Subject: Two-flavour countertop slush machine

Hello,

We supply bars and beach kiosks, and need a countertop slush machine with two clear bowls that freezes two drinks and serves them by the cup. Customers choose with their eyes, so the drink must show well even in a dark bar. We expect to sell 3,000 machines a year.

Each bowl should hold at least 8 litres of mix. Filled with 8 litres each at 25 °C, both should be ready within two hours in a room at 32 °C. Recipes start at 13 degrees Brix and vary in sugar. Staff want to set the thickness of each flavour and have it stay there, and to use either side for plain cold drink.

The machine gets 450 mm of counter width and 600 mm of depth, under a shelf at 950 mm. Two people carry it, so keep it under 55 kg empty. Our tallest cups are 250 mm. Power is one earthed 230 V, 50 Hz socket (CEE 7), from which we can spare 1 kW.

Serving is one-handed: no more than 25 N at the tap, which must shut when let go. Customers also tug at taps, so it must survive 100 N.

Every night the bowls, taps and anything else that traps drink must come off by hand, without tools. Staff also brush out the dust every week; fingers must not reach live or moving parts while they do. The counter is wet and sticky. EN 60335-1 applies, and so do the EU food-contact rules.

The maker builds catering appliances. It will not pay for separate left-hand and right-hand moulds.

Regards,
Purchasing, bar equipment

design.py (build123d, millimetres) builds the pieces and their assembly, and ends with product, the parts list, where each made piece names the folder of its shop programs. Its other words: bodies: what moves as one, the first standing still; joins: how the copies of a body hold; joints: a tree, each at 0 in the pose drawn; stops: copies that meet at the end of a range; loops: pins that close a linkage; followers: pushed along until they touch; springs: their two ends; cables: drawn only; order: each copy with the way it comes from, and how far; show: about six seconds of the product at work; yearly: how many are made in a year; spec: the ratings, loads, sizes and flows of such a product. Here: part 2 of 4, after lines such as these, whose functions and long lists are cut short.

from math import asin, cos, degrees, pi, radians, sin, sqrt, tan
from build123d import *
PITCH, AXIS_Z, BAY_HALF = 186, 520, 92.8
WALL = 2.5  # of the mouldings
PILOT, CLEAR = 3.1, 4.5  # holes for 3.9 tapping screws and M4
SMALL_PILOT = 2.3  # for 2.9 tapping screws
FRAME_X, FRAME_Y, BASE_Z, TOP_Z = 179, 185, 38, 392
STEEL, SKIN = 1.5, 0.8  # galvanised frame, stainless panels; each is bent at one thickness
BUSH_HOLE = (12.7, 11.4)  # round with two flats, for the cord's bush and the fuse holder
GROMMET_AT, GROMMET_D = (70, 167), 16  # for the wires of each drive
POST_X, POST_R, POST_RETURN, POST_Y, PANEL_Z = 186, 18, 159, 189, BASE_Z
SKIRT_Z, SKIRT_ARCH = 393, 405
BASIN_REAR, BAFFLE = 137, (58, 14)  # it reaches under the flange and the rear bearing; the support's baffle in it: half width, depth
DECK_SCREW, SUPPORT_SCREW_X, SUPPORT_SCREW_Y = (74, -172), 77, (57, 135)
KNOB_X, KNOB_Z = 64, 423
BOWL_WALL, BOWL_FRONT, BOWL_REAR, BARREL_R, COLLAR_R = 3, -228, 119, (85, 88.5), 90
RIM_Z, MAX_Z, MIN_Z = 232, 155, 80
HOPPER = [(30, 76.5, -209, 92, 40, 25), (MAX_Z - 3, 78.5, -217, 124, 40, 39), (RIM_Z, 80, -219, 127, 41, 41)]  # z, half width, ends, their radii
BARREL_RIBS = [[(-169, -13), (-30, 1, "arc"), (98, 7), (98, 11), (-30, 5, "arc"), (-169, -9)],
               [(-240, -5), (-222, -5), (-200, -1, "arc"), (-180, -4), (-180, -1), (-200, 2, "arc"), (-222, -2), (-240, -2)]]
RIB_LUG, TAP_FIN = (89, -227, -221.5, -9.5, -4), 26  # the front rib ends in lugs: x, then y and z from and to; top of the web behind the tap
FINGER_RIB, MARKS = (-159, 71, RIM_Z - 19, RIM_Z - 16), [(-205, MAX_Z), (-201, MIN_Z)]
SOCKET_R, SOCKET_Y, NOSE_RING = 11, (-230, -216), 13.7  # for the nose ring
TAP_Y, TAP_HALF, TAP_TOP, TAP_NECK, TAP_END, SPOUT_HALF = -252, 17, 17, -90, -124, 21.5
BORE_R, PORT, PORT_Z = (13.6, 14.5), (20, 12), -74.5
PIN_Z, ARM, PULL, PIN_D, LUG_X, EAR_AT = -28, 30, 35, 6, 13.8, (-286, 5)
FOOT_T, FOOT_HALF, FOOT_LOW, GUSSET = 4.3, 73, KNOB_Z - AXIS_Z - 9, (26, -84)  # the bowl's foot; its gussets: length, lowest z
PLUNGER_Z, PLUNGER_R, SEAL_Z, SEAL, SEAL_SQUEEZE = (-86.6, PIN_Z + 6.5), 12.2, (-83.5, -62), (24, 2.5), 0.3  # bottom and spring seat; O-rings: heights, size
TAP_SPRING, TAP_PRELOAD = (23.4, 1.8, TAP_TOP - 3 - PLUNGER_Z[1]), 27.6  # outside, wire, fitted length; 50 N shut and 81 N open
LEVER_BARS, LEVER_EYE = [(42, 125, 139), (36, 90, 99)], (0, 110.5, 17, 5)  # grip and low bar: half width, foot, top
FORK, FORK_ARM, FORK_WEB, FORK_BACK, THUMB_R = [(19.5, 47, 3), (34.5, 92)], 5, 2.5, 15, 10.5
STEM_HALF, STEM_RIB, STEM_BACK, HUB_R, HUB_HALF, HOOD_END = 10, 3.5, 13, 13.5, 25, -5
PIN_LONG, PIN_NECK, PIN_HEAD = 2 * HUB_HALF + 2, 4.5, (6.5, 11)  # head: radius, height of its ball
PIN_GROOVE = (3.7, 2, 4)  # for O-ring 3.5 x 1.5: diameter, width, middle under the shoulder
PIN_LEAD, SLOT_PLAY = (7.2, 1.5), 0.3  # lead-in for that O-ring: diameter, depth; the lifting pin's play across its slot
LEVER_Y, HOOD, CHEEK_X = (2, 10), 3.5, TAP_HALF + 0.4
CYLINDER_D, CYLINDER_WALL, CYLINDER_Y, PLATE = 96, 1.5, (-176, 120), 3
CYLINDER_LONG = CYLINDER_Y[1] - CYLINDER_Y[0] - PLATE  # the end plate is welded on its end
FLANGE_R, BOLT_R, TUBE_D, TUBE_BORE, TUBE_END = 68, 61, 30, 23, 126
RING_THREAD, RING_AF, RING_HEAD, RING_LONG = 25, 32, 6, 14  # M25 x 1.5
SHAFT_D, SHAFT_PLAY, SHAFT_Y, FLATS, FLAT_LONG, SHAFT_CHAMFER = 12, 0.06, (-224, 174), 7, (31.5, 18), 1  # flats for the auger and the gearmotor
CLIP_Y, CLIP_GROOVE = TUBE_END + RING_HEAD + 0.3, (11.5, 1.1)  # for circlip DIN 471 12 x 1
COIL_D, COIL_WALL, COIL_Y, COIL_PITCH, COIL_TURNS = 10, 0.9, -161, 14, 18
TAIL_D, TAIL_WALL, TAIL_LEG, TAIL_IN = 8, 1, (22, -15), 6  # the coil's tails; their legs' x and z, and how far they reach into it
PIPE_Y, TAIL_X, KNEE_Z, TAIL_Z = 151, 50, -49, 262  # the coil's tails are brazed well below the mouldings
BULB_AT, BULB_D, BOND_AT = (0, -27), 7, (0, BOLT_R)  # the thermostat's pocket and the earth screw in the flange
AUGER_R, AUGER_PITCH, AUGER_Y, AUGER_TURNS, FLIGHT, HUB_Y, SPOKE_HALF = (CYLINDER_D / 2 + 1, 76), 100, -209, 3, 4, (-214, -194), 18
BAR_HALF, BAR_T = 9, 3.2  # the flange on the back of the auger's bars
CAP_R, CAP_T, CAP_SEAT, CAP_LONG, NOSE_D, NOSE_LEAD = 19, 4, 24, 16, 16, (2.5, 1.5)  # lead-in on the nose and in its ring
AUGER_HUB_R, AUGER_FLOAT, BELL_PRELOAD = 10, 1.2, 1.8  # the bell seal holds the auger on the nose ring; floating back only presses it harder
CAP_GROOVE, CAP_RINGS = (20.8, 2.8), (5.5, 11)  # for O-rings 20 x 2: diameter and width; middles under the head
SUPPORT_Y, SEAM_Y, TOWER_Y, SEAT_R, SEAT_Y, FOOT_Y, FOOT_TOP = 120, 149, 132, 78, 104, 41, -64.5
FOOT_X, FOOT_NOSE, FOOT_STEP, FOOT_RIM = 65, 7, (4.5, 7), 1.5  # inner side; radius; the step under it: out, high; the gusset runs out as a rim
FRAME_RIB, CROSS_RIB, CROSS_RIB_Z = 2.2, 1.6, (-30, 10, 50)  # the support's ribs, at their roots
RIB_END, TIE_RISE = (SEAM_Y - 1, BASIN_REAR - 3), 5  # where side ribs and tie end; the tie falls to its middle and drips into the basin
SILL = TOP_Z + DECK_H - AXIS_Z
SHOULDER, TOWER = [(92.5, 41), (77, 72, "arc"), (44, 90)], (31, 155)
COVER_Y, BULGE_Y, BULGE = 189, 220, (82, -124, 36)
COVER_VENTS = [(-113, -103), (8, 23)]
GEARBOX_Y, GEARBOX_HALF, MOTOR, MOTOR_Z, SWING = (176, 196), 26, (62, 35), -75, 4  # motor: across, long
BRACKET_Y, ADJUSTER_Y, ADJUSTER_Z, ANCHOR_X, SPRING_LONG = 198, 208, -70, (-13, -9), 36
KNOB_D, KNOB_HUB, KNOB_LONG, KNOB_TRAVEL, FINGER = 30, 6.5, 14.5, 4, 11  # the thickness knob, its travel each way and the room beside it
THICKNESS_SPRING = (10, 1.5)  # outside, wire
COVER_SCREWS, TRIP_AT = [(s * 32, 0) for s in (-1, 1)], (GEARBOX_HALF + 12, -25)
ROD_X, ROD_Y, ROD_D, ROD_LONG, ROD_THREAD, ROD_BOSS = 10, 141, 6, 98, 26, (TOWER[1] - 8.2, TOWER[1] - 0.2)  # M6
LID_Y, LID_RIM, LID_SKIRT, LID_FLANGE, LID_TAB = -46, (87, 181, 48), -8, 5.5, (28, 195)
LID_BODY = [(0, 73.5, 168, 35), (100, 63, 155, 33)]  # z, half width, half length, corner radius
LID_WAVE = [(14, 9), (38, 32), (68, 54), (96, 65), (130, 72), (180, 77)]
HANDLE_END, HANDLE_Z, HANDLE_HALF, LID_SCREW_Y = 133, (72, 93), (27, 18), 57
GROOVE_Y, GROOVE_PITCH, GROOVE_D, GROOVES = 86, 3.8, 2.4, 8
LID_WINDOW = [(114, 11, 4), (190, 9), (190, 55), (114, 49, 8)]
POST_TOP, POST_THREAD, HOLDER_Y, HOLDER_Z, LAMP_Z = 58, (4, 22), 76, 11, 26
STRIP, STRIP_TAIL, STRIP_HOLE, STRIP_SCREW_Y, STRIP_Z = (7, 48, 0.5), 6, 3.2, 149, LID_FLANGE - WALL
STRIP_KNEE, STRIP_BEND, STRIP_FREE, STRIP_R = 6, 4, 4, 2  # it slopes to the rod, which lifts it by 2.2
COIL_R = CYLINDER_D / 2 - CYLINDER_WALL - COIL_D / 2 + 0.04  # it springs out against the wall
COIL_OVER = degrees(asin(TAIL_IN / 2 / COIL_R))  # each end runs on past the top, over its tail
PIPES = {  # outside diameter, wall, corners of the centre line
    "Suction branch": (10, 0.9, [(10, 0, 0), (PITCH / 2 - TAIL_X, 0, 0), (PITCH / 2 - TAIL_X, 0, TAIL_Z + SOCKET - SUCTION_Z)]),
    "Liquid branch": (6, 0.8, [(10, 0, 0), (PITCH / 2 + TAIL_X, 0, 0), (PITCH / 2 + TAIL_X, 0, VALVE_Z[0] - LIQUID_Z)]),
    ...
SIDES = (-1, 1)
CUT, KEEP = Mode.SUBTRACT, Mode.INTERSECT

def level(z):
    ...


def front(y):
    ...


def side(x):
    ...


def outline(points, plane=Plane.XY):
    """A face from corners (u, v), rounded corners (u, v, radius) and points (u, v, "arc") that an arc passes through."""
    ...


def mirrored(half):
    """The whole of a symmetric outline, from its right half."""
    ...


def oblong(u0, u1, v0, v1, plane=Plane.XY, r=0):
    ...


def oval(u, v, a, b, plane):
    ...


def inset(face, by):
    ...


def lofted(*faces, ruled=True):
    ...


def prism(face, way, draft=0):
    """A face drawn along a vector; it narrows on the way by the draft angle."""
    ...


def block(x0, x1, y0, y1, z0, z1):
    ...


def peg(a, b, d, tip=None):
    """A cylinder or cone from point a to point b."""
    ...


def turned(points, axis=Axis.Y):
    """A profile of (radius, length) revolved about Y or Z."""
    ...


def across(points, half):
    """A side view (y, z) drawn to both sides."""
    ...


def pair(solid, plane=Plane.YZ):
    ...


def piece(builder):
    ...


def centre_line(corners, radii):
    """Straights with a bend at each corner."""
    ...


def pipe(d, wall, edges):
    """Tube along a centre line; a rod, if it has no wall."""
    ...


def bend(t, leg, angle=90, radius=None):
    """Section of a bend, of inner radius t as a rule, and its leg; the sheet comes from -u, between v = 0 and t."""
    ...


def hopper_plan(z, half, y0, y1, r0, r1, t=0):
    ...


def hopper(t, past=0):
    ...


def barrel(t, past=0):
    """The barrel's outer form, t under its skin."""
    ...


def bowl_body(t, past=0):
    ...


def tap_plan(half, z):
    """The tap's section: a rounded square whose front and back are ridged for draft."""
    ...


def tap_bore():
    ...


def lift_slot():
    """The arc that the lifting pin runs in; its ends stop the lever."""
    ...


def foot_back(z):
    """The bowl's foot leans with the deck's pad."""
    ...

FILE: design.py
def make_bowl():
    """Barrel, hopper and tap in one clear moulding; it slides over the auger onto the gasket."""
    pivot, (ear_y, ear_z) = TAP_Y - ARM, EAR_AT
    back, (long, low) = -POST_Y, GUSSET
    foot = lofted(*[outline([(back - FOOT_T + lean, FOOT_LOW + lean), foot_back(FOOT_LOW + lean), foot_back(-40), (back - FOOT_T + lean, -40)], side(x)) for x, lean in ((0, -0.35), (FOOT_HALF, 0.35))])
    gusset = prism(outline([(back - 2, low), (back + 1, low), (back + 9, low + 21, "arc"), (back + long, -44), (back - 2, -44)], side(FOOT_HALF - 5)), (4.6, 0, 0))
    gusset &= prism(outline([(FOOT_HALF - 3.1, low), (FOOT_HALF - 0.4, low), (FOOT_HALF - 0.4, -44), (FOOT_HALF - 3.8, -44)], front(back - 2)), (0, long + 2, 0))
    with BuildPart() as p:
        add(bowl_body(0))
        add([across(rib, 100) & barrel(-1.5) for rib in BARREL_RIBS])
        add(prism(hopper_plan(RIM_Z - 4, *HOPPER[-1][1:], -2), (0, 0, 4)))  # rim
        add(block(-HOPPER[-1][1] - 1.2, HOPPER[-1][1] + 1.2, *FINGER_RIB))
        for y, z in MARKS:  # level marks
            mark = oval(y, z, 9, 8, side(30)) + oblong(y, y + 24, z + 1, z + 3, side(30)) - oval(y, z, 7.5, 6, side(30))
            add(prism(mark.face(), (60, 0, 0)) & hopper(-0.6))
        add(pair(foot - Pos(KNOB_X, -POST_Y, KNOB_Z - AXIS_Z) * block(-2.8, 20, -9, 9, -2.8, 2.8)) + pair(gusset))  # the knobs clamp this foot to the deck
        lug, ear = (prism(outline([(TAP_Y - 3, z - r), (y, z - r), (y - r, z, "arc"), (y, z + r), (TAP_Y - 3, z + r)], side(LUG_X)), (TAP_HALF - LUG_X, 0, 0), 1)
                    for y, z, r in ((pivot, PIN_Z, 9.5), (ear_y, ear_z, 9)))  # lugs for the pivot pin, ears for a padlock
        rib = oblong(ear_y, TAP_Y - 4, ear_z - 1.5, ear_z + 1.5, side(TAP_HALF - 1), 1.4)
        add(pair(lug) + pair(ear) + pair(prism(rib, (2.2, 0, 0), 3)) + pair(peg((TAP_HALF - 1, *EAR_AT), (TAP_HALF + 1.5, *EAR_AT), 13, 12.5)))
        add([lofted(tap_plan(SPOUT_HALF, TAP_END), tap_plan(TAP_HALF, TAP_NECK)), prism(tap_plan(TAP_HALF, TAP_NECK), (0, 0, TAP_TOP - TAP_NECK))])
        add([block(-1.5, 1.5, TAP_Y + 15, BOWL_FRONT + 1, PORT_Z, TAP_TOP), bowl_port(2.2)])  # the tap stands off on a web and a neck
        add(pair(prism(oblong(*RIB_LUG[1:], side(BARREL_R[0] - 8), 2), (RIB_LUG[0] - BARREL_R[0] + 8, 0, 0), 1)))
        add(across([(TAP_Y + 17.5, TAP_TOP - 1), (TAP_Y + 17.5, TAP_FIN, 1.5), (BOWL_FRONT + 1, TAP_FIN), (BOWL_FRONT + 1, TAP_TOP - 1)], 1.5))
        add(bowl_body(BOWL_WALL, 1), mode=CUT)
        add(turned([(SOCKET_R, SOCKET_Y[0] - 1), (SOCKET_R + 3, SOCKET_Y[0] - 1), (SOCKET_R + 2.7, SOCKET_Y[1]), (SOCKET_R, SOCKET_Y[1])]))
        add([tap_bore(), lift_slot(), peg((0, TAP_Y, 0), (0, TAP_Y, 30), 8), peg((-30, pivot, PIN_Z), (30, pivot, PIN_Z), PIN_D + 0.3)], mode=CUT)
        add([Pos(0, *EAR_AT) * block(-30, 30, -3, 3, -3, 3), bowl_port()], mode=CUT)
    return piece(p)


def bowl_port(wall=0):
    return prism(oblong(-PORT[0] / 2 - wall, PORT[0] / 2 + wall, PORT_Z - PORT[1] / 2 - wall, PORT_Z + PORT[1] / 2 + wall, front(BOWL_FRONT - wall), 5.5 + wall), (0, -17, 0), 1)


def lever_bar(half, low, high):
    face, back = LEVER_Y
    plan = outline(mirrored([(half, back), (half - 0.3, face - 0.1, 3.5)]), level(low))
    ends = oblong(-half - 0.1, half + 0.1, low - 0.1, high + 0.1, front(back), 3.5)
    return across([(back, low), (face, low + 0.3, 1.2), (face, high - 0.3, 4), (back, high)], half) & prism(plan, (0, 0, high - low)) & prism(ends, (0, face - back, 0), 1)


def bar_hollows(t):
    """The bars are cored out from behind."""
    return [prism(oblong(t - half, half - t, low + t, high - t, front(LEVER_Y[1]), 1), (0, LEVER_Y[0] + t + 0.5 - LEVER_Y[1], 0), 2) for half, low, high in LEVER_BARS]


def hood_lip(r):
    return (HOOD_END, -sqrt(r ** 2 - HOOD_END ** 2))


def lever_cheek(x):
    return outline([(0, HUB_R), (-HUB_R, 0, "arc"), hood_lip(HUB_R), (ARM + 2, -9), (ARM + 9.2, 0, "arc"), (ARM + 2, 9), (LEVER_Y[1], HUB_R)], side(x))


def make_lever():
    """Pulled forward, its cheeks lift the plunger by the second pin."""
    (face, back), (grip, low_bar), fork_z, inner = LEVER_Y, LEVER_BARS, FORK[0][1], HUB_R - HOOD
    fork = outline(mirrored(FORK), front(back))
    window = inset(outline(mirrored([FORK[0][:2], (FORK[1][0] + 2, FORK[1][1] + 7)]), front(back)), FORK_ARM)
    web = outline(mirrored([(31, low_bar[2] - 1), (27.5, LEVER_EYE[1], "arc"), (31, grip[1] + 1)]), front(back))
    hood = [(0, HUB_R), (-HUB_R, 0, "arc"), hood_lip(HUB_R), hood_lip(inner), (-inner, 0, "arc"), (0, inner), (back, inner + 0.2), (back, HUB_R + 0.2)]
    wedge = prism(outline([(CHEEK_X - 0.3, -20), (CHEEK_X + 4.5, -20), (CHEEK_X + 4.5, 45), (CHEEK_X + 0.4, 45)], level(-20)), (0, 0, 40))
    cheek = prism(lever_cheek(CHEEK_X - 0.4), (4.6, 0, 0), 1)
    stem = outline(mirrored([(STEM_HALF + 3, HUB_R - 2), (STEM_HALF, HUB_R + 1.5, 3), (STEM_HALF, fork_z + 2)]), front(back))
    channel = oblong(STEM_RIB - STEM_HALF, STEM_HALF - STEM_RIB, HUB_R + 0.4, fork_z - 0.5, front(back - HOOD), 2)
    lug = outline([(STEM_HALF - 2, inner + 0.5), (CHEEK_X + 3, inner + 0.5), (CHEEK_X + 3, HUB_R + 0.6), (STEM_HALF + 3, HUB_R + 5.5), (STEM_HALF + 2, HUB_R + 10), (STEM_HALF - 2, HUB_R + 10)], front(back - 1))
    rib = prism(inset(window, 0.2 - FORK_ARM) - inset(window, STEM_RIB + 0.2 - FORK_ARM), (0, FORK_BACK - back, 0))
    rib &= across([(back, fork_z), (FORK_BACK, fork_z + 0.4), (FORK_BACK, fork_z + 12, 4), (back, low_bar[1] + 1)], FORK[1][0])
    with BuildPart() as p:
        add(prism(fork, (0, face + 0.3 - back, 0), 2))
        fillet(p.edges().group_by(Axis.Y)[0], 1.2)
        add(prism(window, (0, face - back, 0), -2), mode=CUT)
        add(prism(inset(window, -1) & fork, (0, -HOOD, 0)))  # a flange stiffens the arms
        add(prism(inset(window, FORK_WEB), (0, -HOOD, 0)), mode=CUT)
        add(peg((0, back, fork_z + 6), (0, back - HOOD, fork_z + 6), 2 * THUMB_R) & block(-20, 20, 0, back, fork_z + 2, grip[1]))  # thumb rest
        add([lever_bar(*bar) for bar in LEVER_BARS] + [prism(web, (0, -HOOD, 0))])
        add(bar_hollows(WALL) + [prism(oval(*LEVER_EYE, front(back)), (0, -2, 0)), lofted(oval(*LEVER_EYE, front(back - 2)), oval(*LEVER_EYE[:2], LEVER_EYE[2] + 2, LEVER_EYE[3] + 2, front(back - HOOD)))], mode=CUT)
        add([across(hood, CHEEK_X + 1), prism(stem, (0, face - 1 - back, 0), 1)])
        add(prism(channel, (0, -8, 0), -1), mode=CUT)
        add(pair(prism(oblong(STEM_HALF - STEM_RIB, STEM_HALF, HUB_R - 2, fork_z + 4, front(back)), (0, STEM_BACK - back, 0), 3)))
        add([rib, *pair(prism(lug, (0, STEM_BACK + 1.5 - back, 0), 1))])  # a rib behind the fork, and lugs that tie the stem to the cheeks
        add(pair(cheek.fillet(1.5, cheek.edges().group_by(Axis.X)[-1]) & wedge))
        add(pair(prism(oblong(0, ARM, -2, 2, side(CHEEK_X + 3)), (HUB_HALF - CHEEK_X - 4, 0, 0), 5)))  # a rib ties the pins' bosses
        for y in (0, ARM):
            add(pair(peg((CHEEK_X + 4, y, 0), (HUB_HALF, y, 0), 14, 12)))
            add(peg((-30, y, 0), (30, y, 0), PIN_D + 0.2), mode=CUT)
            add(pair(peg((HUB_HALF - PIN_LEAD[1], y, 0), (HUB_HALF, y, 0), PIN_D + 0.2, PIN_LEAD[0])), mode=CUT)
    return piece(p)


def make_tap_pin():
    """Pulls out by hand for cleaning; an O-ring holds it in the lever."""
    d, wide, under = PIN_GROOVE
    with BuildPart() as p:  # the shoulder is at z = 0
        with BuildSketch(Plane.XZ):
            add(outline([(0, -PIN_LONG), (PIN_D / 2 - 0.8, -PIN_LONG), (PIN_D / 2, 1.5 - PIN_LONG), (PIN_D / 2, 0), (PIN_NECK, 0), (PIN_NECK, PIN_HEAD[1] - 8),
                         (PIN_HEAD[0], PIN_HEAD[1] - 2), (PIN_HEAD[0], PIN_HEAD[1] + PIN_HEAD[0], PIN_HEAD[0] - 0.5), (0, PIN_HEAD[1] + PIN_HEAD[0])]))
            add(oblong(d / 2, PIN_D, -under - wide / 2, wide / 2 - under), mode=CUT)
        revolve(axis=Axis.Z)
    return piece(p)


def bore_r(z):
    return BORE_R[0] + (BORE_R[1] - BORE_R[0]) * (TAP_TOP - 3 - z) / (TAP_TOP - 3 - TAP_NECK)


def seal_root(z):
    return bore_r(z) - SEAL[1] + SEAL_SQUEEZE


def make_plunger():
    """A rigid spool that takes the lifting pin either way round; its O-rings seal below and above the port."""
    low, seat = PLUNGER_Z
    guide, half = BORE_R[0] - 0.2, SEAL[1] / 2 + 0.35
    skin = [(0, low - 0.5), (PLUNGER_R + 1, low)]
    for z in SEAL_Z:
        land = bore_r(z + ARM * sin(radians(PULL))) - 0.2
        skin += [(PLUNGER_R, z - half - 2.5)] * (z > SEAL_Z[0]) + [(land, z - half - 0.8), (land, z - half - 0.1), (seal_root(z), z - half), (seal_root(z), z + half),
                                                                   (land, z + half + 0.1), (land, z + half + 0.8), (PLUNGER_R, z + half + 2.5)]
    skin += [(PLUNGER_R, PIN_Z - 8), (guide, PIN_Z - 6), (guide, seat + 3), (TAP_SPRING[0] / 2 + 0.35, seat + 3), (TAP_SPRING[0] / 2 + 0.3, seat),
             (PLUNGER_R - 2.3, seat), (PLUNGER_R - 2.9, low + WALL), (0, low + WALL)]
    with BuildPart() as p:
        add(turned(skin, Axis.Z))
        with BuildSketch(Plane.YZ):
            with Locations((0, PIN_Z)):
                SlotCenterToCenter(2 * ARM * (1 - cos(radians(PULL))) + 0.6, PIN_D + 0.2)
        extrude(amount=20, both=True, mode=CUT)
    return piece(p)


def tube(outer, wall, long):
    with BuildPart() as p:
        with BuildSketch():
            Circle(outer / 2)
            Circle(outer / 2 - wall, mode=CUT)
        extrude(amount=long)
    return piece(p)


def make_tap_spring():
    return tube(*TAP_SPRING)


def make_nose_ring():
    """The auger's front bearing; it is knurled, and pressed to the floor of the bowl's socket."""
    bore, lead = NOSE_D / 2 + 0.15, NOSE_LEAD[1]
    with BuildPart() as p:
        add(turned([(bore, 0), (SOCKET_R - 0.5, 0), (SOCKET_R + 0.05, 1), (SOCKET_R + 0.05, NOSE_RING), (bore + lead, NOSE_RING), (bore, NOSE_RING - lead)], Axis.Z))
    return piece(p)


# ---------------------------------------------------------------- evaporator and auger

def make_cylinder():
    return tube(CYLINDER_D, CYLINDER_WALL, CYLINDER_LONG)


def make_end_plate():
    with BuildPart() as p:
        with BuildSketch():
            Circle(CYLINDER_D / 2)
            Circle(TUBE_D / 2 + 0.05, mode=CUT)
        extrude(amount=PLATE)
    return piece(p)


def bolt_circle():
    return [(BOLT_R * cos(radians(a)), BOLT_R * sin(radians(a))) for a in range(0, 360, 60)]

def make_flange(tapped=True):
    with BuildPart() as p:
        with BuildSketch():
            Circle(FLANGE_R)
            Circle(TUBE_D / 2 + 0.05, mode=CUT)
            for s in SIDES:  # the coil's tails pass here
                leg = Vector(s * TAIL_LEG[0], TAIL_LEG[1])
                SlotArc(Edge.make_line(leg, leg + (Vector(s * TAIL_X, KNEE_Z) - leg) * 1.2), TAIL_D + 3, mode=CUT)
            with Locations(BULB_AT):
                Circle(BULB_D / 2, mode=CUT)
            if tapped:
                with Locations(BOND_AT):
                    Circle(2, mode=CUT)  # M4, for the earth wire
            with Locations(*bolt_circle()):
                Circle(CLEAR / 2, mode=CUT)
        extrude(amount=PLATE)
    return piece(p)


def make_shaft_tube():
    """Keeps the shaft apart from the coil; the front cap seals in it and the rear bearing screws into it."""
    long = TUBE_END - CYLINDER_Y[0]
    with BuildPart() as p:
        add(tube(TUBE_D, (TUBE_D - TUBE_BORE) / 2, long))
        with Locations((0, 0, long)):
            Hole(RING_THREAD / 2, RING_LONG + 4)
            Hole((RING_THREAD - 1.5) / 2, RING_LONG + 10)
        add([peg((0, 0, 0), (0, 0, CAP_LONG + 4), CAP_SEAT), peg((0, 0, 0), (0, 0, 1), CAP_SEAT + 2, CAP_SEAT)], mode=CUT)
    return piece(p)


def tail_path(s):
    """Corners and bend radii from the foot of the long tail (left) to the coil's front end, or of the short one to its rear end."""
    (x, z), top, slope = TAIL_LEG, COIL_Y + (s > 0) * COIL_TURNS * COIL_PITCH, COIL_PITCH / (2 * pi * COIL_R)
    y, high = top + s * x * slope, COIL_R - 0.05
    return [(s * TAIL_X, PIPE_Y, TAIL_Z - AXIS_Z), (s * TAIL_X, PIPE_Y, KNEE_Z), (s * x, PIPE_Y, z), (s * x, y, z), (s * x, y, high),
            (-s * TAIL_IN / 2, top - s * TAIL_IN / 2 * slope, high)], [2 * TAIL_D] * 4


def make_tail(s):
    return pipe(TAIL_D, TAIL_WALL, centre_line(*tail_path(s)))


def coil_start():
    """The place of the coil's front end: x points away from the axis, z along it."""
    return Plane((0, COIL_Y - COIL_OVER / 360 * COIL_PITCH, 0), x_dir=Vector(0, 0, 1).rotate(Axis.Y, -COIL_OVER), z_dir=(0, 1, 0))


def tangent_arcs(path, count):
    """A smooth curve as count pairs of arcs."""
    arcs = []
    for i in range(count):
        (a, u), (b, v) = ((path @ (k / count), path % (k / count)) for k in (i, i + 1))
        along, spread = (b - a).dot(u + v), 2 * (1 - u.dot(v))
        reach = (sqrt(along ** 2 + spread * (b - a).length ** 2) - along) / spread
        first = Edge.make_tangent_arc(a, u, (a + b + (u - v) * reach) / 2)
        arcs += [first, Edge.make_tangent_arc(first @ 1, first % 1, b)]
    return arcs


def make_coil():
    """A helix that lies against the cylinder's wall."""
    helix = coil_start() * Edge.make_helix(COIL_PITCH, (COIL_TURNS + COIL_OVER / 180) * COIL_PITCH, COIL_R)
    return pipe(COIL_D, COIL_WALL, tangent_arcs(helix, 3 * COIL_TURNS))


def make_foam():
    """Fills the cylinder inside the coil, round a pocket for the thermostat's bulb."""
    y0, y1 = CYLINDER_Y[0] + PLATE, CYLINDER_Y[1]
    with BuildPart() as p:
        add(turned([(TUBE_D / 2, y0), (COIL_R - COIL_D / 2 - 0.2, y0), (COIL_R - COIL_D / 2 - 0.2, y1), (TUBE_D / 2, y1)]))
        add([pipe(TAIL_D + 0.2, 0, centre_line(*tail_path(s))) for s in SIDES], mode=CUT)
        add(peg((BULB_AT[0], y0, BULB_AT[1]), (BULB_AT[0], y1, BULB_AT[1]), BULB_D), mode=CUT)
    return piece(p)


def pipe_path(name):
    d, wall, corners = PIPES[name]
    return d, wall, corners, [2 * d] * (len(corners) - 2)


def make_pipe(name):
    d, wall, corners, radii = pipe_path(name)
    return pipe(d, wall, centre_line(corners, radii))


def make_cap():
    """The shaft's front bearing; two O-rings seal and hold it in the shaft tube."""
    r, bore = CAP_SEAT / 2 - 0.05, SHAFT_D / 2 + 0.05
    with BuildPart() as p:  # z = 0 on the end plate, the spigot points to -z
        with BuildSketch(Plane.XZ):
            add(outline([(bore, CAP_T), (CAP_R, CAP_T), (CAP_R, 0), (r, 0), (r, 1 - CAP_LONG), (r - 1, -CAP_LONG), (bore, -CAP_LONG)]))
            add([oblong(CAP_GROOVE[0] / 2, CAP_R, -z - CAP_GROOVE[1] / 2, CAP_GROOVE[1] / 2 - z) for z in CAP_RINGS], mode=CUT)
        revolve(axis=Axis.Z)
    return piece(p)


def make_ring():
    r = RING_THREAD / 2
    with BuildPart() as p:  # the rear bearing; z = 0 under its head
        with BuildSketch():
            RegularPolygon(RING_AF / 2, 6, major_radius=False)
        extrude(amount=RING_HEAD)
        add(turned([(0, 0), (r - 1.2, 0), (r - 1.2, -3), (r, -3), (r, 1.2 - RING_LONG), (r - 1.2, -RING_LONG), (0, -RING_LONG)], Axis.Z))
        Hole(SHAFT_D / 2)
    return piece(p)


def make_shaft():
    """A circlip behind the rear bearing keeps it in when auger and seal are pulled off."""
    (y0, y1), r, c = SHAFT_Y, (SHAFT_D - SHAFT_PLAY) / 2, SHAFT_CHAMFER
    with BuildPart() as p:
        with BuildSketch():
            add(outline([(0, y0), (SHAFT_D / 2 - c, y0), (r, y0 + c), (r, y1 - c), (SHAFT_D / 2 - c, y1), (0, y1)]))
            add(oblong(CLIP_GROOVE[0] / 2, SHAFT_D, CLIP_Y, CLIP_Y + CLIP_GROOVE[1]), mode=CUT)
        revolve(axis=Axis.Y)
        for a, b in ((y0, y0 + FLAT_LONG[0]), (y1 - FLAT_LONG[1], y1)):
            add(pair(block(FLATS / 2, SHAFT_D, a, b, -SHAFT_D, SHAFT_D)), mode=CUT)
    return piece(p)


def flatted_socket(y0, y1):
    return peg((0, y0, 0), (0, y1, 0), SHAFT_D + 0.15) & block(-FLATS / 2 - 0.1, FLATS / 2 + 0.1, min(y0, y1), max(y0, y1), -9, 9)


def make_auger():
    """Right-handed ribbon on two T-bars; each half turn draws sideways out of a split mould."""
    inner, outer = AUGER_R
    quarter, knee = AUGER_PITCH / 4, inner + 8

    def edge(x, dy):
        rise = [(0, 80), (0, knee + 6), (2.2, knee - 5), (quarter, 0), (2 * quarter - 2.2, 5 - knee), (2 * quarter, -knee - 6), (2 * quarter, -80)]
        return [(x, y + dy, z) for y, z in rise]

    def section(x, thick):
        a, b = edge(x, -thick / 2), edge(x, thick / 2)
        return Face(Wire([Edge.make_spline(a, [(0, 0, -1)] * 2), Edge.make_line(a[-1], b[-1]), Edge.make_spline(b, [(0, 0, -1)] * 2), Edge.make_line(b[0], a[0])]))

    half_turn = lofted(section(0, FLIGHT), section(80, FLIGHT - 1.6)) & turned([(inner, -5), (outer, -5), (outer, 60), (inner, 60)])
    first = lofted(section(0, FLIGHT - 0.6), section(80, FLIGHT - 2.2))  # in front of the cylinder it reaches in to the paddle
    first &= turned([(0, -5), (outer, -5), (outer, 60), (inner, 60), (inner, HUB_Y[1] - AUGER_Y), (0, HUB_Y[1] - AUGER_Y)])
    end, back = BAR_HALF - 0.5, knee + 2
    plate = [(end, -knee), (SPOKE_HALF, -9), (SPOKE_HALF, 9), (13, 23), (0, 23), (0, knee), (-end, knee), (-SPOKE_HALF, 9), (-SPOKE_HALF, -9), (-end, -knee)]
    taper = mirrored([(0, HUB_Y[1] - 3), (SPOKE_HALF + 1, HUB_Y[1] - 2.6), (SPOKE_HALF + 1, HUB_Y[1] + 1)])
    spokes = prism(outline(plate, front(HUB_Y[1])), (0, -4, 0)) & prism(outline(taper, level(-outer)), (0, 0, 2 * outer))  # they carry the torque to the bars
    tee = mirrored([(0, inner + 0.5), (2, inner + 0.7), (1.3, back - BAR_T), (BAR_HALF, back - BAR_T + 0.2), (BAR_HALF, back - 0.2), (0, back)])
    bar = prism(outline(tee, front(AUGER_Y - FLIGHT / 2)), (0, AUGER_TURNS * AUGER_PITCH + FLIGHT, 0))
    paddle = outline([(-1.2, HUB_Y[0]), (1.2, HUB_Y[0]), (1.5, HUB_Y[1]), (-1.5, HUB_Y[1])], level(-knee - 2))
    tip, shoulder = SOCKET_Y[0] + 2, SOCKET_Y[1]
    hub = turned([(0, tip), (NOSE_D / 2 - NOSE_LEAD[0], tip), (NOSE_D / 2, tip + NOSE_LEAD[0]), (NOSE_D / 2, shoulder), (AUGER_HUB_R + 0.5, shoulder), (AUGER_HUB_R, shoulder + 2), (AUGER_HUB_R, HUB_Y[1]), (0, HUB_Y[1])])
    with BuildPart() as p:
        add([Pos(0, AUGER_Y + i * 2 * quarter, 0) * Rot(0, 180 * i, 0) * (half_turn if i else first) for i in range(2 * AUGER_TURNS)])
        add([*pair(bar, Plane.XY), spokes])
        add(prism(paddle, (0, 0, 2 * knee + 4)))
        add(hub - pair(block(FLATS / 2 + 4, 12, shoulder + 2.5, HUB_Y[1] - 2, -9, 9)))
        add(flatted_socket(SHAFT_Y[0] - AUGER_FLOAT, HUB_Y[1]), mode=CUT)
    return piece(p)


def make_bell_seal():
    long = CYLINDER_Y[0] - CAP_T - HUB_Y[1] + BELL_PRELOAD
    with BuildPart() as p:  # z = 0 at the auger's hub; its lip presses on the cap
        add(turned([(SHAFT_D / 2 - 0.7, 0), (12, 0), (12, 8.3), (16, long - 0.8), (16, long), (14.8, long), (10.3, 9), (SHAFT_D / 2 - 0.7, 9)], Axis.Z))
    return piece(p)


def make_gasket():
    face, lip, body = SEAT_Y - 3, COLLAR_R - BOWL_WALL + 1.5, SEAT_R + 4
    ribs = [q for y in (SEAT_Y + 4, SEAT_Y + 8.5, SEAT_Y + 13) for q in ((body, y - 2), (lip, y), (lip, y + 0.8), (body, y + 1.2))]
    with BuildPart() as p:  # one lip grips the cylinder, three seal in the bowl
        add(turned([(CYLINDER_D / 2 - 1.2, face), (body, face, 2), *ribs, (body, SUPPORT_Y), (SEAT_R - 0.4, SUPPORT_Y), (SEAT_R - 0.7, SEAT_Y), (CYLINDER_D / 2 - 1.2, SEAT_Y)]))
    return piece(p)


# ---------------------------------------------------------------- rear support and drive

def shoulder_outline(y, bottom, t=0):
    return inset(outline(mirrored([(SHOULDER[0][0], bottom - 2 * t), *SHOULDER, (0, SHOULDER[-1][1] + 3, "arc")]), front(y)), t)


def tower_outline(y, t=0):
    return inset(outline(mirrored([(SHOULDER[-1][0] + 2, SHOULDER[-1][1] - 10), (*TOWER, 7)]), front(y)), t)


def support_body(t):
    """The support's outer form, t under its skin and open behind and below."""
    with BuildPart() as p:
        add(prism(shoulder_outline(SEAM_Y, SILL, t), (0, SUPPORT_Y + t - SEAM_Y, 0), 1))
        fillet([e for e in p.faces().sort_by(Axis.Y)[0].edges() if e.center().Z > SILL + 1], 3.5 - t)
        add(prism(tower_outline(SEAM_Y, t), (0, TOWER_Y + t - SEAM_Y, 0), 1))
        add(peg((0, SUPPORT_Y + 3, 0), (0, SEAT_Y + t, 0), 2 * (SEAT_R - t) + 0.1, 2 * (SEAT_R - t) - 0.6))
    return p.part


def support_foot(t):
    """The right foot, t under its skin and open below."""
    inner, outer = FOOT_X + t, SHOULDER[0][0] - 0.6 - t
    rows = [(FOOT_Y + t - 1, 1), (SUPPORT_Y + 1, 0), (SEAM_Y - t, 0.4)]
    nose = across([(FOOT_Y + t, SILL - 5), (FOOT_Y + t + 0.4, FOOT_TOP - 0.6 - t, FOOT_NOSE - t), (SEAM_Y, FOOT_TOP + 3 - t), (SEAM_Y, SILL - 5)], 100)
    return lofted(*[oblong(inner + lean, outer - lean, SILL - t, FOOT_TOP - t - lean, front(y)) for y, lean in rows]) & nose


def foot_step(t):
    """The step that the right foot stands on, t under its skin and open below."""
    (out, high), outer = FOOT_STEP, SHOULDER[0][0] + 0.2
    return lofted(*[oblong(FOOT_X - 0.7 + lean + t, outer - lean - t, SILL - t, SILL + high - lean - t, front(y)) for y, lean in ((FOOT_Y - out + t, 1), (SEAM_Y - t, 0))])


def support_ribs():
    """Ribs beside and under the gasket's seat take the evaporator's overhang down to the feet; webs brace the flange's bosses."""
    root, (sides, low) = SUPPORT_Y + 1, RIB_END
    inner, outer, wall = SEAT_R - FRAME_RIB + 0.3, SEAT_R + 0.3, SHOULDER[0][0]
    tie = [(0, -inner), (FOOT_X + 2, TIE_RISE - inner), (FOOT_X + 2, TIE_RISE - outer), (0, -outer), (-FOOT_X - 2, TIE_RISE - outer), (-FOOT_X - 2, TIE_RISE - inner)]
    strips = [oblong(inner, outer, FOOT_TOP - 1.5, CROSS_RIB_Z[-1] + 0.3, front(root)), *[oblong(inner + 0.6, wall, z - CROSS_RIB / 2, z + CROSS_RIB / 2, front(root)) for z in CROSS_RIB_Z]]
    ribs = [rib for strip in strips for rib in pair(prism(strip, (0, sides - root, 0), 0.5))]
    ribs.append(prism(outline(tie, front(root)), (0, low - root, 0), 0.5))
    room = prism(shoulder_outline(SEAM_Y, SILL, WALL / 2), (0, root - SEAM_Y, 0), 1)
    web = prism(oblong(CYLINDER_D / 2 + 2, SEAT_R - 1, -CROSS_RIB / 2, CROSS_RIB / 2, front(SEAT_Y + 1)), (0, SUPPORT_Y - SEAT_Y - 5.5, 0), 0.5)
    return [rib & room for rib in ribs] + [Rot(0, a, 0) * web for a in range(0, 360, 60)]


def make_support():
    """Carries the evaporator, the gasket's seat and the contact rods for the lid's lamps."""
    x, outer, rim = SUPPORT_SCREW_X, SHOULDER[0][0] - 0.6, FOOT_TOP + FOOT_RIM
    gusset = across([(FOOT_Y - 0.8, SILL + 1), (SUPPORT_Y + 2.4, SILL + 1), (SUPPORT_Y + 2.4, -10), (111, -24, 12), (93, -53, "arc"), (64, rim), (FOOT_Y - 0.4, rim - 0.6, FOOT_NOSE + 1)], 100)
    fin = prism(outline([(outer - 3.8, SUPPORT_Y + 2.4), (outer + 0.15, SUPPORT_Y + 2.4), (outer - 0.85, FOOT_Y - 1), (outer - 2.9, FOOT_Y - 1)], level(SILL)), (0, 0, 80))
    with BuildPart() as p:
        add(support_body(0))
        add(pair(foot_step(0)))
        add(support_body(WALL), mode=CUT)
        add(pair(support_foot(0)) + pair((gusset & fin) - peg((0, FOOT_Y, 0), (0, SUPPORT_Y, 0), 2 * COLLAR_R + 3, 2 * COLLAR_R + 1)))
        add(pair(support_foot(WALL)) + pair(foot_step(WALL) & block(0, 100, 0, FOOT_Y + 2 * WALL, SILL - 5, 0)), mode=CUT)
        add(prism(oblong(-BAFFLE[0], BAFFLE[0], SILL - BAFFLE[1], SILL + 5, front(SUPPORT_Y + WALL)), (0, -WALL, 0), 2))  # water passes under it, fingers don't
        add(peg((0, SEAT_Y + 1, 0), (0, SUPPORT_Y - 4, 0), CYLINDER_D + 6.8, CYLINDER_D + 6.4))
        add([peg((u, SEAT_Y + 1, z), (u, SUPPORT_Y, z), 9, 8.4) for u, z in bolt_circle()])
        add(support_ribs())
        add([peg((u, SEAT_Y + WALL, z), (u, SUPPORT_Y, z), PILOT) for u, z in bolt_circle()], mode=CUT)
        add(peg((0, SEAT_Y, 0), (0, SUPPORT_Y, 0), CYLINDER_D + 1, CYLINDER_D + 1.4), mode=CUT)
        for s in SIDES:
            add(peg((s * x, SUPPORT_SCREW_Y[0], FOOT_TOP - 2), (s * x, SUPPORT_SCREW_Y[0], SILL), 13.4, 12.6))
            add(peg((s * x, SUPPORT_SCREW_Y[0], FOOT_TOP), (s * x, SUPPORT_SCREW_Y[0], SILL + 3), 9.4, 8.6), mode=CUT)
            add(peg((s * x, SUPPORT_SCREW_Y[0], SILL), (s * x, SUPPORT_SCREW_Y[0], SILL + 4), CLEAR), mode=CUT)
            add(peg((s * x, SUPPORT_SCREW_Y[1], FOOT_TOP - 2), (s * x, SUPPORT_SCREW_Y[1], SILL), 9, 8.4))
            add(peg((s * x, SUPPORT_SCREW_Y[1], FOOT_TOP - 3), (s * x, SUPPORT_SCREW_Y[1], SILL), PILOT), mode=CUT)
            u = s * ROD_X
            add(prism(outline([(u - 6.3, TOWER_Y + 1), (u + 6.3, TOWER_Y + 1), (u + 6, ROD_Y), (u, ROD_Y + 6, "arc"), (u - 6, ROD_Y)], level(TOWER[1] - 1.5)), (0, 0, ROD_BOSS[0] + 1.5 - TOWER[1])))
            add(peg((u, ROD_Y, TOWER[1]), (u, ROD_Y, ROD_BOSS[0]), ROD_D + 1), mode=CUT)  # M6 insert
    return piece(p)


def cover_body(t):
    """The drive cover's outer form, t under its skin and open in front and below."""
    bottom = SKIRT_Z - AXIS_Z
    half, low, high = BULGE
    with BuildPart() as p:
        add(prism(shoulder_outline(SEAM_Y, bottom, t), (0, COVER_Y - t - SEAM_Y, 0), 1))
        add(pair(prism(outline([(84 - t, COVER_Y + 1), (85 - t, 180 - t), (100, 179 - t), (100, COVER_Y + 1)], level(bottom - 9)), (0, 0, 56 + t))), mode=CUT)
        add(prism(tower_outline(SEAM_Y, t), (0, COVER_Y + 8 - t - SEAM_Y, 0), 1))
        add(prism(oblong(t - half, half - t, low + t, high - t, front(COVER_Y - 4), 20 - t), (0, BULGE_Y - COVER_Y + 4 - t, 0), 9))
    return p.part


def knob_well(t, finger=0):
    """The well that the thickness knob stands out of, whose end stops it, or the shallow dish for finger and thumb."""
    x, half = SPRING_LONG + KNOB_HUB - KNOB_TRAVEL - 0.25 - t, KNOB_D / 2 + 1.5 + finger + t
    long, floor = KNOB_LONG - KNOB_HUB + 2 * KNOB_TRAVEL + (8 if finger else 1) + 2 * t, ADJUSTER_Y - (t if finger else 3.5)
    return prism(oblong(x, x + long, ADJUSTER_Z - half, ADJUSTER_Z + half, front(BULGE_Y), 1 + t), (0, floor - BULGE_Y, 0), 1)


def make_cover():
    slot = [(ADJUSTER_Y - 4, ADJUSTER_Z - 5.9), (ADJUSTER_Y + 5.7, ADJUSTER_Z - 5.7, 4), (ADJUSTER_Y + 5.7, ADJUSTER_Z + 5.7, 4), (ADJUSTER_Y - 4, ADJUSTER_Z + 5.9)]
    with BuildPart() as p:
        add(cover_body(0))
        add(cover_body(WALL), mode=CUT)
        for x, z in COVER_SCREWS:
            add(peg((x, BULGE_Y - 1, z), (x, ADJUSTER_Y + 4, z), 14, 13))
            add([peg((x, BULGE_Y, z), (x, ADJUSTER_Y + 4 + WALL, z), 9.4, 8.6), peg((x, BULGE_Y, z), (x, ADJUSTER_Y, z), CLEAR)], mode=CUT)
        add(knob_well(2, FINGER) - across(slot, 70))
        add([knob_well(0), knob_well(0, FINGER)], mode=CUT)
        add([block(x - 0.4, x + 0.4, BULGE_Y - 0.4, BULGE_Y, ADJUSTER_Z + KNOB_D / 2 + FINGER + 3, ADJUSTER_Z + KNOB_D / 2 + FINGER + 9)
             for x in (SPRING_LONG + KNOB_LONG + i * KNOB_TRAVEL / 2 for i in range(-2, 3))], mode=CUT)  # the knob's face is read against these ticks
        add([block(9 * i - 2, 9 * i + 2, BULGE_Y - 4, BULGE_Y, *z) for i in range(-5, 6) for z in COVER_VENTS], mode=CUT)  # the motor's heat leaves here
    return piece(p)


def trip_screws():
    return [(TRIP_AT[0] - s * 5.15, TRIP_AT[1] + s * 11.1) for s in SIDES]  # V3 microswitch: 22.2 x 10.3


def bracket_legs(t):
    return [peg((s * BOLT_R, BRACKET_Y + 3, 0), (s * BOLT_R, SUPPORT_Y + PLATE + t, 0), 18 - 2 * t, 13.4 - 2 * t) for s in SIDES]

def make_bracket():
    """The gearmotor swings in it against the thickness spring and trips the limit switch."""
    stop = [(-z * tan(radians(SWING)), z) for z in (-55, ADJUSTER_Z + 7.5)] + [(14, ADJUSTER_Z + 7.5)]  # the torque fork ends its swing on this tooth
    shape = outline([(-BOLT_R - 13, 13, 10), (-BOLT_R - 13, -13, 10), (ANCHOR_X[0] - 15, -30, 8), (ANCHOR_X[0] - 15, ADJUSTER_Z - 11, 4), (ANCHOR_X[1], ADJUSTER_Z - 11, 4),
                     (ANCHOR_X[1], -55, 3), *stop, (22, -52), (48, -52, 8), (BOLT_R + 13, -13, 10), (BOLT_R + 13, 13, 10)], front(BRACKET_Y))
    anchor = [(BRACKET_Y + 1, ADJUSTER_Z - 6), (ADJUSTER_Y, ADJUSTER_Z - 5.5), (ADJUSTER_Y + 5.5, ADJUSTER_Z, "arc"), (ADJUSTER_Y, ADJUSTER_Z + 5.5), (BRACKET_Y + 1, ADJUSTER_Z + 6)]
    with BuildPart() as p:
        add(prism(shape, (0, 3, 0)))
        add(prism(Pos(0, 3, 0) * shape, (0, 2.4, 0)) - prism(inset(shape, WALL), (0, 9, 0)))
        add(bracket_legs(0))
        add(bracket_legs(WALL), mode=CUT)
        add(prism(outline(anchor, side(ANCHOR_X[0])), (ANCHOR_X[1] - ANCHOR_X[0], 0, 0)))
        add(peg((-40, ADJUSTER_Y, ADJUSTER_Z), (0, ADJUSTER_Y, ADJUSTER_Z), 5.3), mode=CUT)
        add(block(ANCHOR_X[0] - 4, ANCHOR_X[0] + 1, BRACKET_Y + 1, ADJUSTER_Y - 4.1, ADJUSTER_Z - 5, ADJUSTER_Z + 5))  # keeps the adjusting screw's head from turning
        add([prism(oblong(-BOLT_R, BOLT_R, s * 8.5 - 1.1, s * 8.5 + 1.1, front(BRACKET_Y + 2)), (0, ADJUSTER_Y - BRACKET_Y - 2.5, 0), 1) for s in SIDES])  # ribs for the auger's thrust
        for places, outer, hole, top in (([(0, 0)], 22, 16.25, ADJUSTER_Y), (COVER_SCREWS, 9, PILOT + 0.2, ADJUSTER_Y + 4), (trip_screws(), 7, SMALL_PILOT, ADJUSTER_Y)):
            add([peg((x, BRACKET_Y + 1, z), (x, top, z), outer, outer - 0.4) for x, z in places])
            add([peg((x, BRACKET_Y, z), (x, top, z), hole - 0.1, hole + 0.15) for x, z in places], mode=CUT)
        add([peg((s * BOLT_R, SUPPORT_Y, 0), (s * BOLT_R, SEAM_Y, 0), CLEAR) for s in SIDES], mode=CUT)
    return piece(p)


def make_thickness_spring():
    return tube(*THICKNESS_SPRING, SPRING_LONG)


def make_rod():
    """It is screwed up until it lifts the lid's contact strip, and locked by a nut."""
    with BuildPart() as p:
        add(peg((0, 0, 0), (0, 0, ROD_LONG), ROD_D))
        chamfer(p.edges().group_by(Axis.Z)[-1], 0.5)
    return piece(p)


# ---------------------------------------------------------------- lid

def lid_plan(z, half, long, r, t=0):
    """A rounded oblong whose sides close in slightly toward its ends."""
    return outline(mirrored([(0, t - long), (half - 1.5 - t, t - long, r - t), (half - t, 0), (half - 1.5 - t, long - t, r - t), (0, long - t)]), level(z))


def lid_walls(t):
    return lofted(*[lid_plan(*row, t) for row in LID_BODY])


def handle_z(y):
    return HANDLE_Z[1] - (HANDLE_Z[1] - HANDLE_Z[0]) * (y / HANDLE_END) ** 2


def lid_body(t):
    """The lid's outer form, t under its skin and open below."""
    def wave(x, lift):
        rise = [(y + t * 0.75 * (1 - z / 77), z + lift * (z - 9) / 68 - t) for y, z in LID_WAVE]
        slope = Edge.make_spline([(x, y, z) for y, z in rise])
        lines = [((x, -rise[0][0], rise[0][1]), (x, *rise[0])), ((x, *rise[-1]), (x, rise[-1][0], -1)), ((x, rise[-1][0], -1), (x, -rise[-1][0], -1)), ((x, -rise[-1][0], -1), (x, -rise[-1][0], rise[-1][1]))]
        return Face(Wire([*pair(slope, Plane.XZ), *[Edge.make_line(*line) for line in lines]]))

    def spine(y):
        top, half = handle_z(y) - t, HANDLE_HALF[1] + (HANDLE_HALF[0] - HANDLE_HALF[1]) * (y / HANDLE_END) ** 2 - t
        crease = top - 4 - 12 * (1 - (y / (HANDLE_END + 6)) ** 2) + t / 2
        return outline(mirrored([(43 - t, 1), (half + 8, crease), (half + 1, top, 3.5 - t)]), front(y))

    with BuildPart() as p:
        add(lid_walls(t) & lofted(wave(-80, 3), wave(0, -4), wave(80, 3), ruled=False))
        fillet([e for f in p.faces().sort_by(Axis.Z)[-2:] for e in f.edges() if e.bounding_box().max.Z > 20], 5 - t)
        add(lofted(*[spine(f * (HANDLE_END + 6 - t)) for f in (-1, 0, 1)], ruled=False))
        for plan in (lid_plan(LID_SKIRT - t, *LID_RIM, t), oblong(t - LID_TAB[0], LID_TAB[0] - t, t - LID_TAB[1], LID_TAB[1] - t, level(LID_SKIRT - t), 5 - t)):
            rim = prism(plan, (0, 0, LID_FLANGE - LID_SKIRT), 1.5)
            add(rim if t else rim.fillet(WALL, rim.edges().group_by(Axis.Z)[-1]))
    return p.part


def window_room(play=0):
    return prism(inset(outline(LID_WINDOW, side(-100)), play), (200, 0, 0))


def lid_wells(t):
    return [peg((0, s * LID_SCREW_Y, POST_TOP + WALL - t), (0, s * LID_SCREW_Y, handle_z(LID_SCREW_Y) + (-1.5 if t else 2)), 10.5 + 2 * t, 12 + 2 * t) for s in SIDES]


def make_lid_shell():
    """Saddle-shaped hood with a ribbed handle; the lamps shine through its end windows."""
    with BuildPart() as p:
        add(lid_body(0))
        add(lid_body(WALL), mode=CUT)
        add(pair(window_room(), Plane.XZ), mode=CUT)
        add(lid_wells(WALL))
        add(lid_wells(0) + [peg((0, s * LID_SCREW_Y, 0), (0, s * LID_SCREW_Y, 70), CLEAR) for s in SIDES], mode=CUT)
        for y in (s * (GROOVE_Y + i * GROOVE_PITCH) for s in SIDES for i in range(GROOVES)):  # grip
            add(peg((-30, y, handle_z(y) + 0.5), (30, y, handle_z(y) + 0.5), GROOVE_D), mode=CUT)
    return piece(p)


def make_lid_window():
    with BuildPart() as p:
        add(lid_walls(0))
        add(lid_walls(WALL), mode=CUT)
        add(window_room(0.1), mode=KEEP)
    return piece(p)


def make_lid_plate():
    """Closes the bowl and carries the lamps and their contact strips."""
    half, long, r = LID_RIM
    with BuildPart() as p:
        add(prism(lid_plan(0, half, long, r, WALL + 0.6), (0, 0, LID_FLANGE - WALL)))
        add(prism(lid_plan(0, 75.5, 167, 38), (0, 0, -5), 3) - prism(lid_plan(0, 75.5, 167, 38, 2), (0, 0, -5), -3))  # this rib lies inside the bowl's rim
        for s in SIDES:
            y = s * LID_SCREW_Y
            add(peg((0, y, 1), (0, y, POST_TOP), 10.4, 9.4))  # cored from above, so that the food side is smooth
            add([peg((0, y, POST_TOP), (0, y, POST_THREAD[1]), 6, 5.2), peg((0, y, POST_THREAD[1]), (0, y, POST_THREAD[0]), PILOT)], mode=CUT)
            add(peg((0, s * HOLDER_Y, 1), (0, s * HOLDER_Y, HOLDER_Z), 8, 7.5))
            add(peg((0, s * HOLDER_Y, HOLDER_Z), (0, s * HOLDER_Y, 2), SMALL_PILOT), mode=CUT)
            add(Pos(s * ROD_X, 0, 0) * across([(STRIP_SCREW_Y + STRIP_KNEE - 1, 4), (STRIP_SCREW_Y + STRIP_KNEE - 1, 1.2), (170, 1.2), (170, -1), (long, -1), (long, 4)], STRIP[0] / 2 + 0.3), mode=CUT)  # room for the strip's travel
            add(peg((s * ROD_X, STRIP_SCREW_Y, 1), (s * ROD_X, STRIP_SCREW_Y, -5), 7, 6.5))
            add(peg((s * ROD_X, STRIP_SCREW_Y, STRIP_Z), (s * ROD_X, STRIP_SCREW_Y, -3.7), SMALL_PILOT), mode=CUT)
    return piece(p)


def make_contact_strip():
    wide, long, t = STRIP
    leg = long - STRIP_TAIL - STRIP_KNEE - radians(STRIP_BEND) * (STRIP_R + t / 2)
    with BuildPart() as p:
        add(block(-wide / 2, wide / 2, -STRIP_TAIL, STRIP_KNEE, 0, t))
        add(Pos(0, STRIP_KNEE, t) * across(bend(t, leg, STRIP_BEND, STRIP_R), wide / 2).mirror(Plane.XY))
        add(peg((0, 0, 0), (0, 0, t), STRIP_HOLE), mode=CUT)
    return piece(p)


# ---------------------------------------------------------------- bought parts

def revolved(points):
    with BuildPart() as p:
        add(turned(points, Axis.Z))
    return piece(p)


def tapping_screw(d, long):
    with BuildPart() as p:
        add(turned([(0, -long), (0.1 * d, -long), (d / 2, 0.8 * d - long), (d / 2, 0), (0.95 * d, 0), (0.95 * d, 0.45 * d), (0.63 * d, 0.83 * d), (0, 0.83 * d)], Axis.Z))
        add([block(-a * d, a * d, -b * d, b * d, 0.4 * d, d) for a, b in ((0.5, 0.1), (0.1, 0.5))], mode=CUT)
    return piece(p)


def hexagon(flats, high, bore=0, d=0, long=0):
    """A nut with its bore, or a bolt with its shank."""
    with BuildPart() as p:
        with BuildSketch():
            RegularPolygon(flats / 2, 6, major_radius=False)
        extrude(amount=high)
        if bore:
            Hole(bore / 2)
        else:
            add(peg((0, 0, 0), (0, 0, -long), d))
    return piece(p)


def lock_nut(flats, high, bore, top):
    with BuildPart() as p:  # ISO 10511
        add([hexagon(flats, high, bore), turned([(bore / 2, high), (0.47 * flats, high), (0.4 * flats, top), (bore / 2, top)], Axis.Z)])
    return piece(p)


def make_grommet():
    r = GROMMET_D / 2
    return revolved([(r - 1.5, 1.6, 0.8), (r + 1.5, 1.6, 0.8), (r + 1.5, 0), (r - 0.1, 0), (r - 0.1, -STEEL - 0.05), (r + 0.5, -STEEL - 0.05), (r - 0.5, -8), (r - 1.5, -8)])


def make_eyelet():
    with BuildPart() as p:
        add([peg((0, 0, 0), (0, 0, 0.75), 8), block(0, 7, -1.4, 1.4, 0, 0.75), peg((6.2, 0, 1.65), (11, 0, 1.65), 3.3)])
        add([peg((0, 0, 0), (0, 0, 1), 4.3), peg((6.2, 0, 1.65), (11, 0, 1.65), 1.8)], mode=CUT)
    return piece(p)


def panel_bush(bore, head, high, long, tabs=()):
    """Snaps into the rear panel's hole with two flats."""
    r, half = BUSH_HOLE[0] / 2, BUSH_HOLE[1] / 2 - 0.1
    with BuildPart() as p:
        add(turned([(bore / 2, 0), (r - 0.1, 0), (r - 0.1, -SKIN - 0.05), (r + 0.5, -SKIN - 0.05), (r - 0.9, -9), (r - 0.9, -long), (bore / 2, -long)], Axis.Z))
        add(block(-r - 1, r + 1, -half, half, -long, 0), mode=KEEP)
        add(turned([(bore / 2, 0), (head / 2, 0), (head / 2, high, 1), (bore / 2, high)], Axis.Z))
        for x in tabs:
            add(block(x - 0.25, x + 0.25, -2.4, 2.4, -long - 8, 1 - long))
    return piece(p)


def make_foot():
    with BuildPart() as p:
        add(turned([(0, 0), (18, 0, 2), (18, 6, 2), (15.5, 8), (15.5, 12), (14, 12), (14, BASE_Z), (4, BASE_Z), (4, BASE_Z + 12), (0, BASE_Z + 12)], Axis.Z))
        with BuildSketch(level(12)):
            with PolarLocations(14, 24):
                Rectangle(2.4, 1.8)
        extrude(amount=BASE_Z - 12)
    return piece(p)


def make_knob(stud):
    with BuildPart() as p:
        with BuildSketch(level(5)):
            Circle(11.5)
            with PolarLocations(17, 4):
                Circle(9, mode=CUT)
        extrude(amount=8)
        add([peg((0, 0, 0), (0, 0, 6), 11), peg((0, 0, 0), (0, 0, -stud), 5)])
        add(peg((0, 0, 12.4), (0, 0, 13), 10), mode=CUT)
    return piece(p)


def rocker_housing(long, wide, tabs):
    """long x wide is the cut-out."""
    with BuildPart() as p:
        add([block(-long / 2 - 1, long / 2 + 1, -wide / 2 - 1.2, wide / 2 + 1.2, 0, 2.2), block(0.15 - long / 2, long / 2 - 0.15, 0.15 - wide / 2, wide / 2 - 0.15, -13, 0)])
        add(pair(prism(outline([(long / 2 - 0.2, -2.05), (long / 2 + 0.5, -2.05), (long / 2 - 0.2, -10)], front(-wide / 5)), (0, wide * 0.4, 0))))
        add([block(1.2 - long / 2, long / 2 - 1.2, 1 - wide / 2, wide / 2 - 1, -6, 3), peg((0, 0.4 - wide / 2, 1), (0, wide / 2 - 0.4, 1), 1.3)], mode=CUT)
        add([block(x - 0.4, x + 0.4, y - 2.4, y + 2.4, -21, -12) for x, y in tabs])
    return piece(p)


def rocker(long, wide):
    r = long / 2 - 1.6
    with BuildPart() as p:
        add(prism(outline([(-r, -1), (r - 0.3, -1), (r - 1.2, 2.4 + 0.28 * r), (0, 2.6), (-r, 2.6)], front(1.2 - wide / 2)), (0, wide - 2.4, 0)))
        add(peg((0, 0.5 - wide / 2, 1), (0, wide / 2 - 0.5, 1), 1.2))
    return piece(p)


def make_thermostat():
    with BuildPart() as p:
        add([block(-16, 16, -18, 18, -26, 0), peg((0, 0, 0), (0, 0, 8), 10)] + [block(s * 8 - 3, s * 8 + 3, -0.4, 0.4, -34, -25) for s in SIDES])
        add(peg((0, 0, -5), (0, 0, 8), 6.1), mode=CUT)
    return piece(p)


def make_thermostat_spindle():
    with BuildPart() as p:
        add(peg((0, 0, -5), (0, 0, 14), 6))
        add(block(-3, 3, -0.5, 0.5, 12, 14), mode=CUT)
    return piece(p)


def make_gearmotor():
    (y0, y1), half = GEARBOX_Y, MOTOR[0] / 2
    with BuildPart() as p:
        add(prism(oblong(-GEARBOX_HALF, GEARBOX_HALF, MOTOR_Z - 32, 26, front(y0), 14), (0, y1 - y0, 0)))
        add(prism(oblong(-half, half, MOTOR_Z - half, MOTOR_Z + half, front(y0), 6), (0, -MOTOR[1], 0)))
        add([peg((0, y1, 0), (0, BRACKET_Y - 0.2, 0), 24), peg((0, y1, 0), (0, ADJUSTER_Y, 0), 16)])  # it swings on this spigot
        add(block(-4, 0, y1, ADJUSTER_Y + 7, ADJUSTER_Z - 12, ADJUSTER_Z + 12) - block(-5, 1, ADJUSTER_Y - 3, 220, ADJUSTER_Z - 3.2, ADJUSTER_Z + 3.2))  # torque fork
        add([block(half, half + 8, y0 - 9, y0 - 3, MOTOR_Z + s * 8 - 0.4, MOTOR_Z + s * 8 + 0.4) for s in SIDES])
        add(peg((0, y0, 0), (0, y0 + 14, 0), 18.1), mode=CUT)
    return piece(p)


def make_gearmotor_output():
    with BuildPart() as p:
        add(peg((0, SHAFT_Y[1] - FLAT_LONG[1] + 1, 0), (0, GEARBOX_Y[0] + 14, 0), 18))
        add(flatted_socket(SHAFT_Y[1] - FLAT_LONG[1], SHAFT_Y[1]), mode=CUT)
    return piece(p)
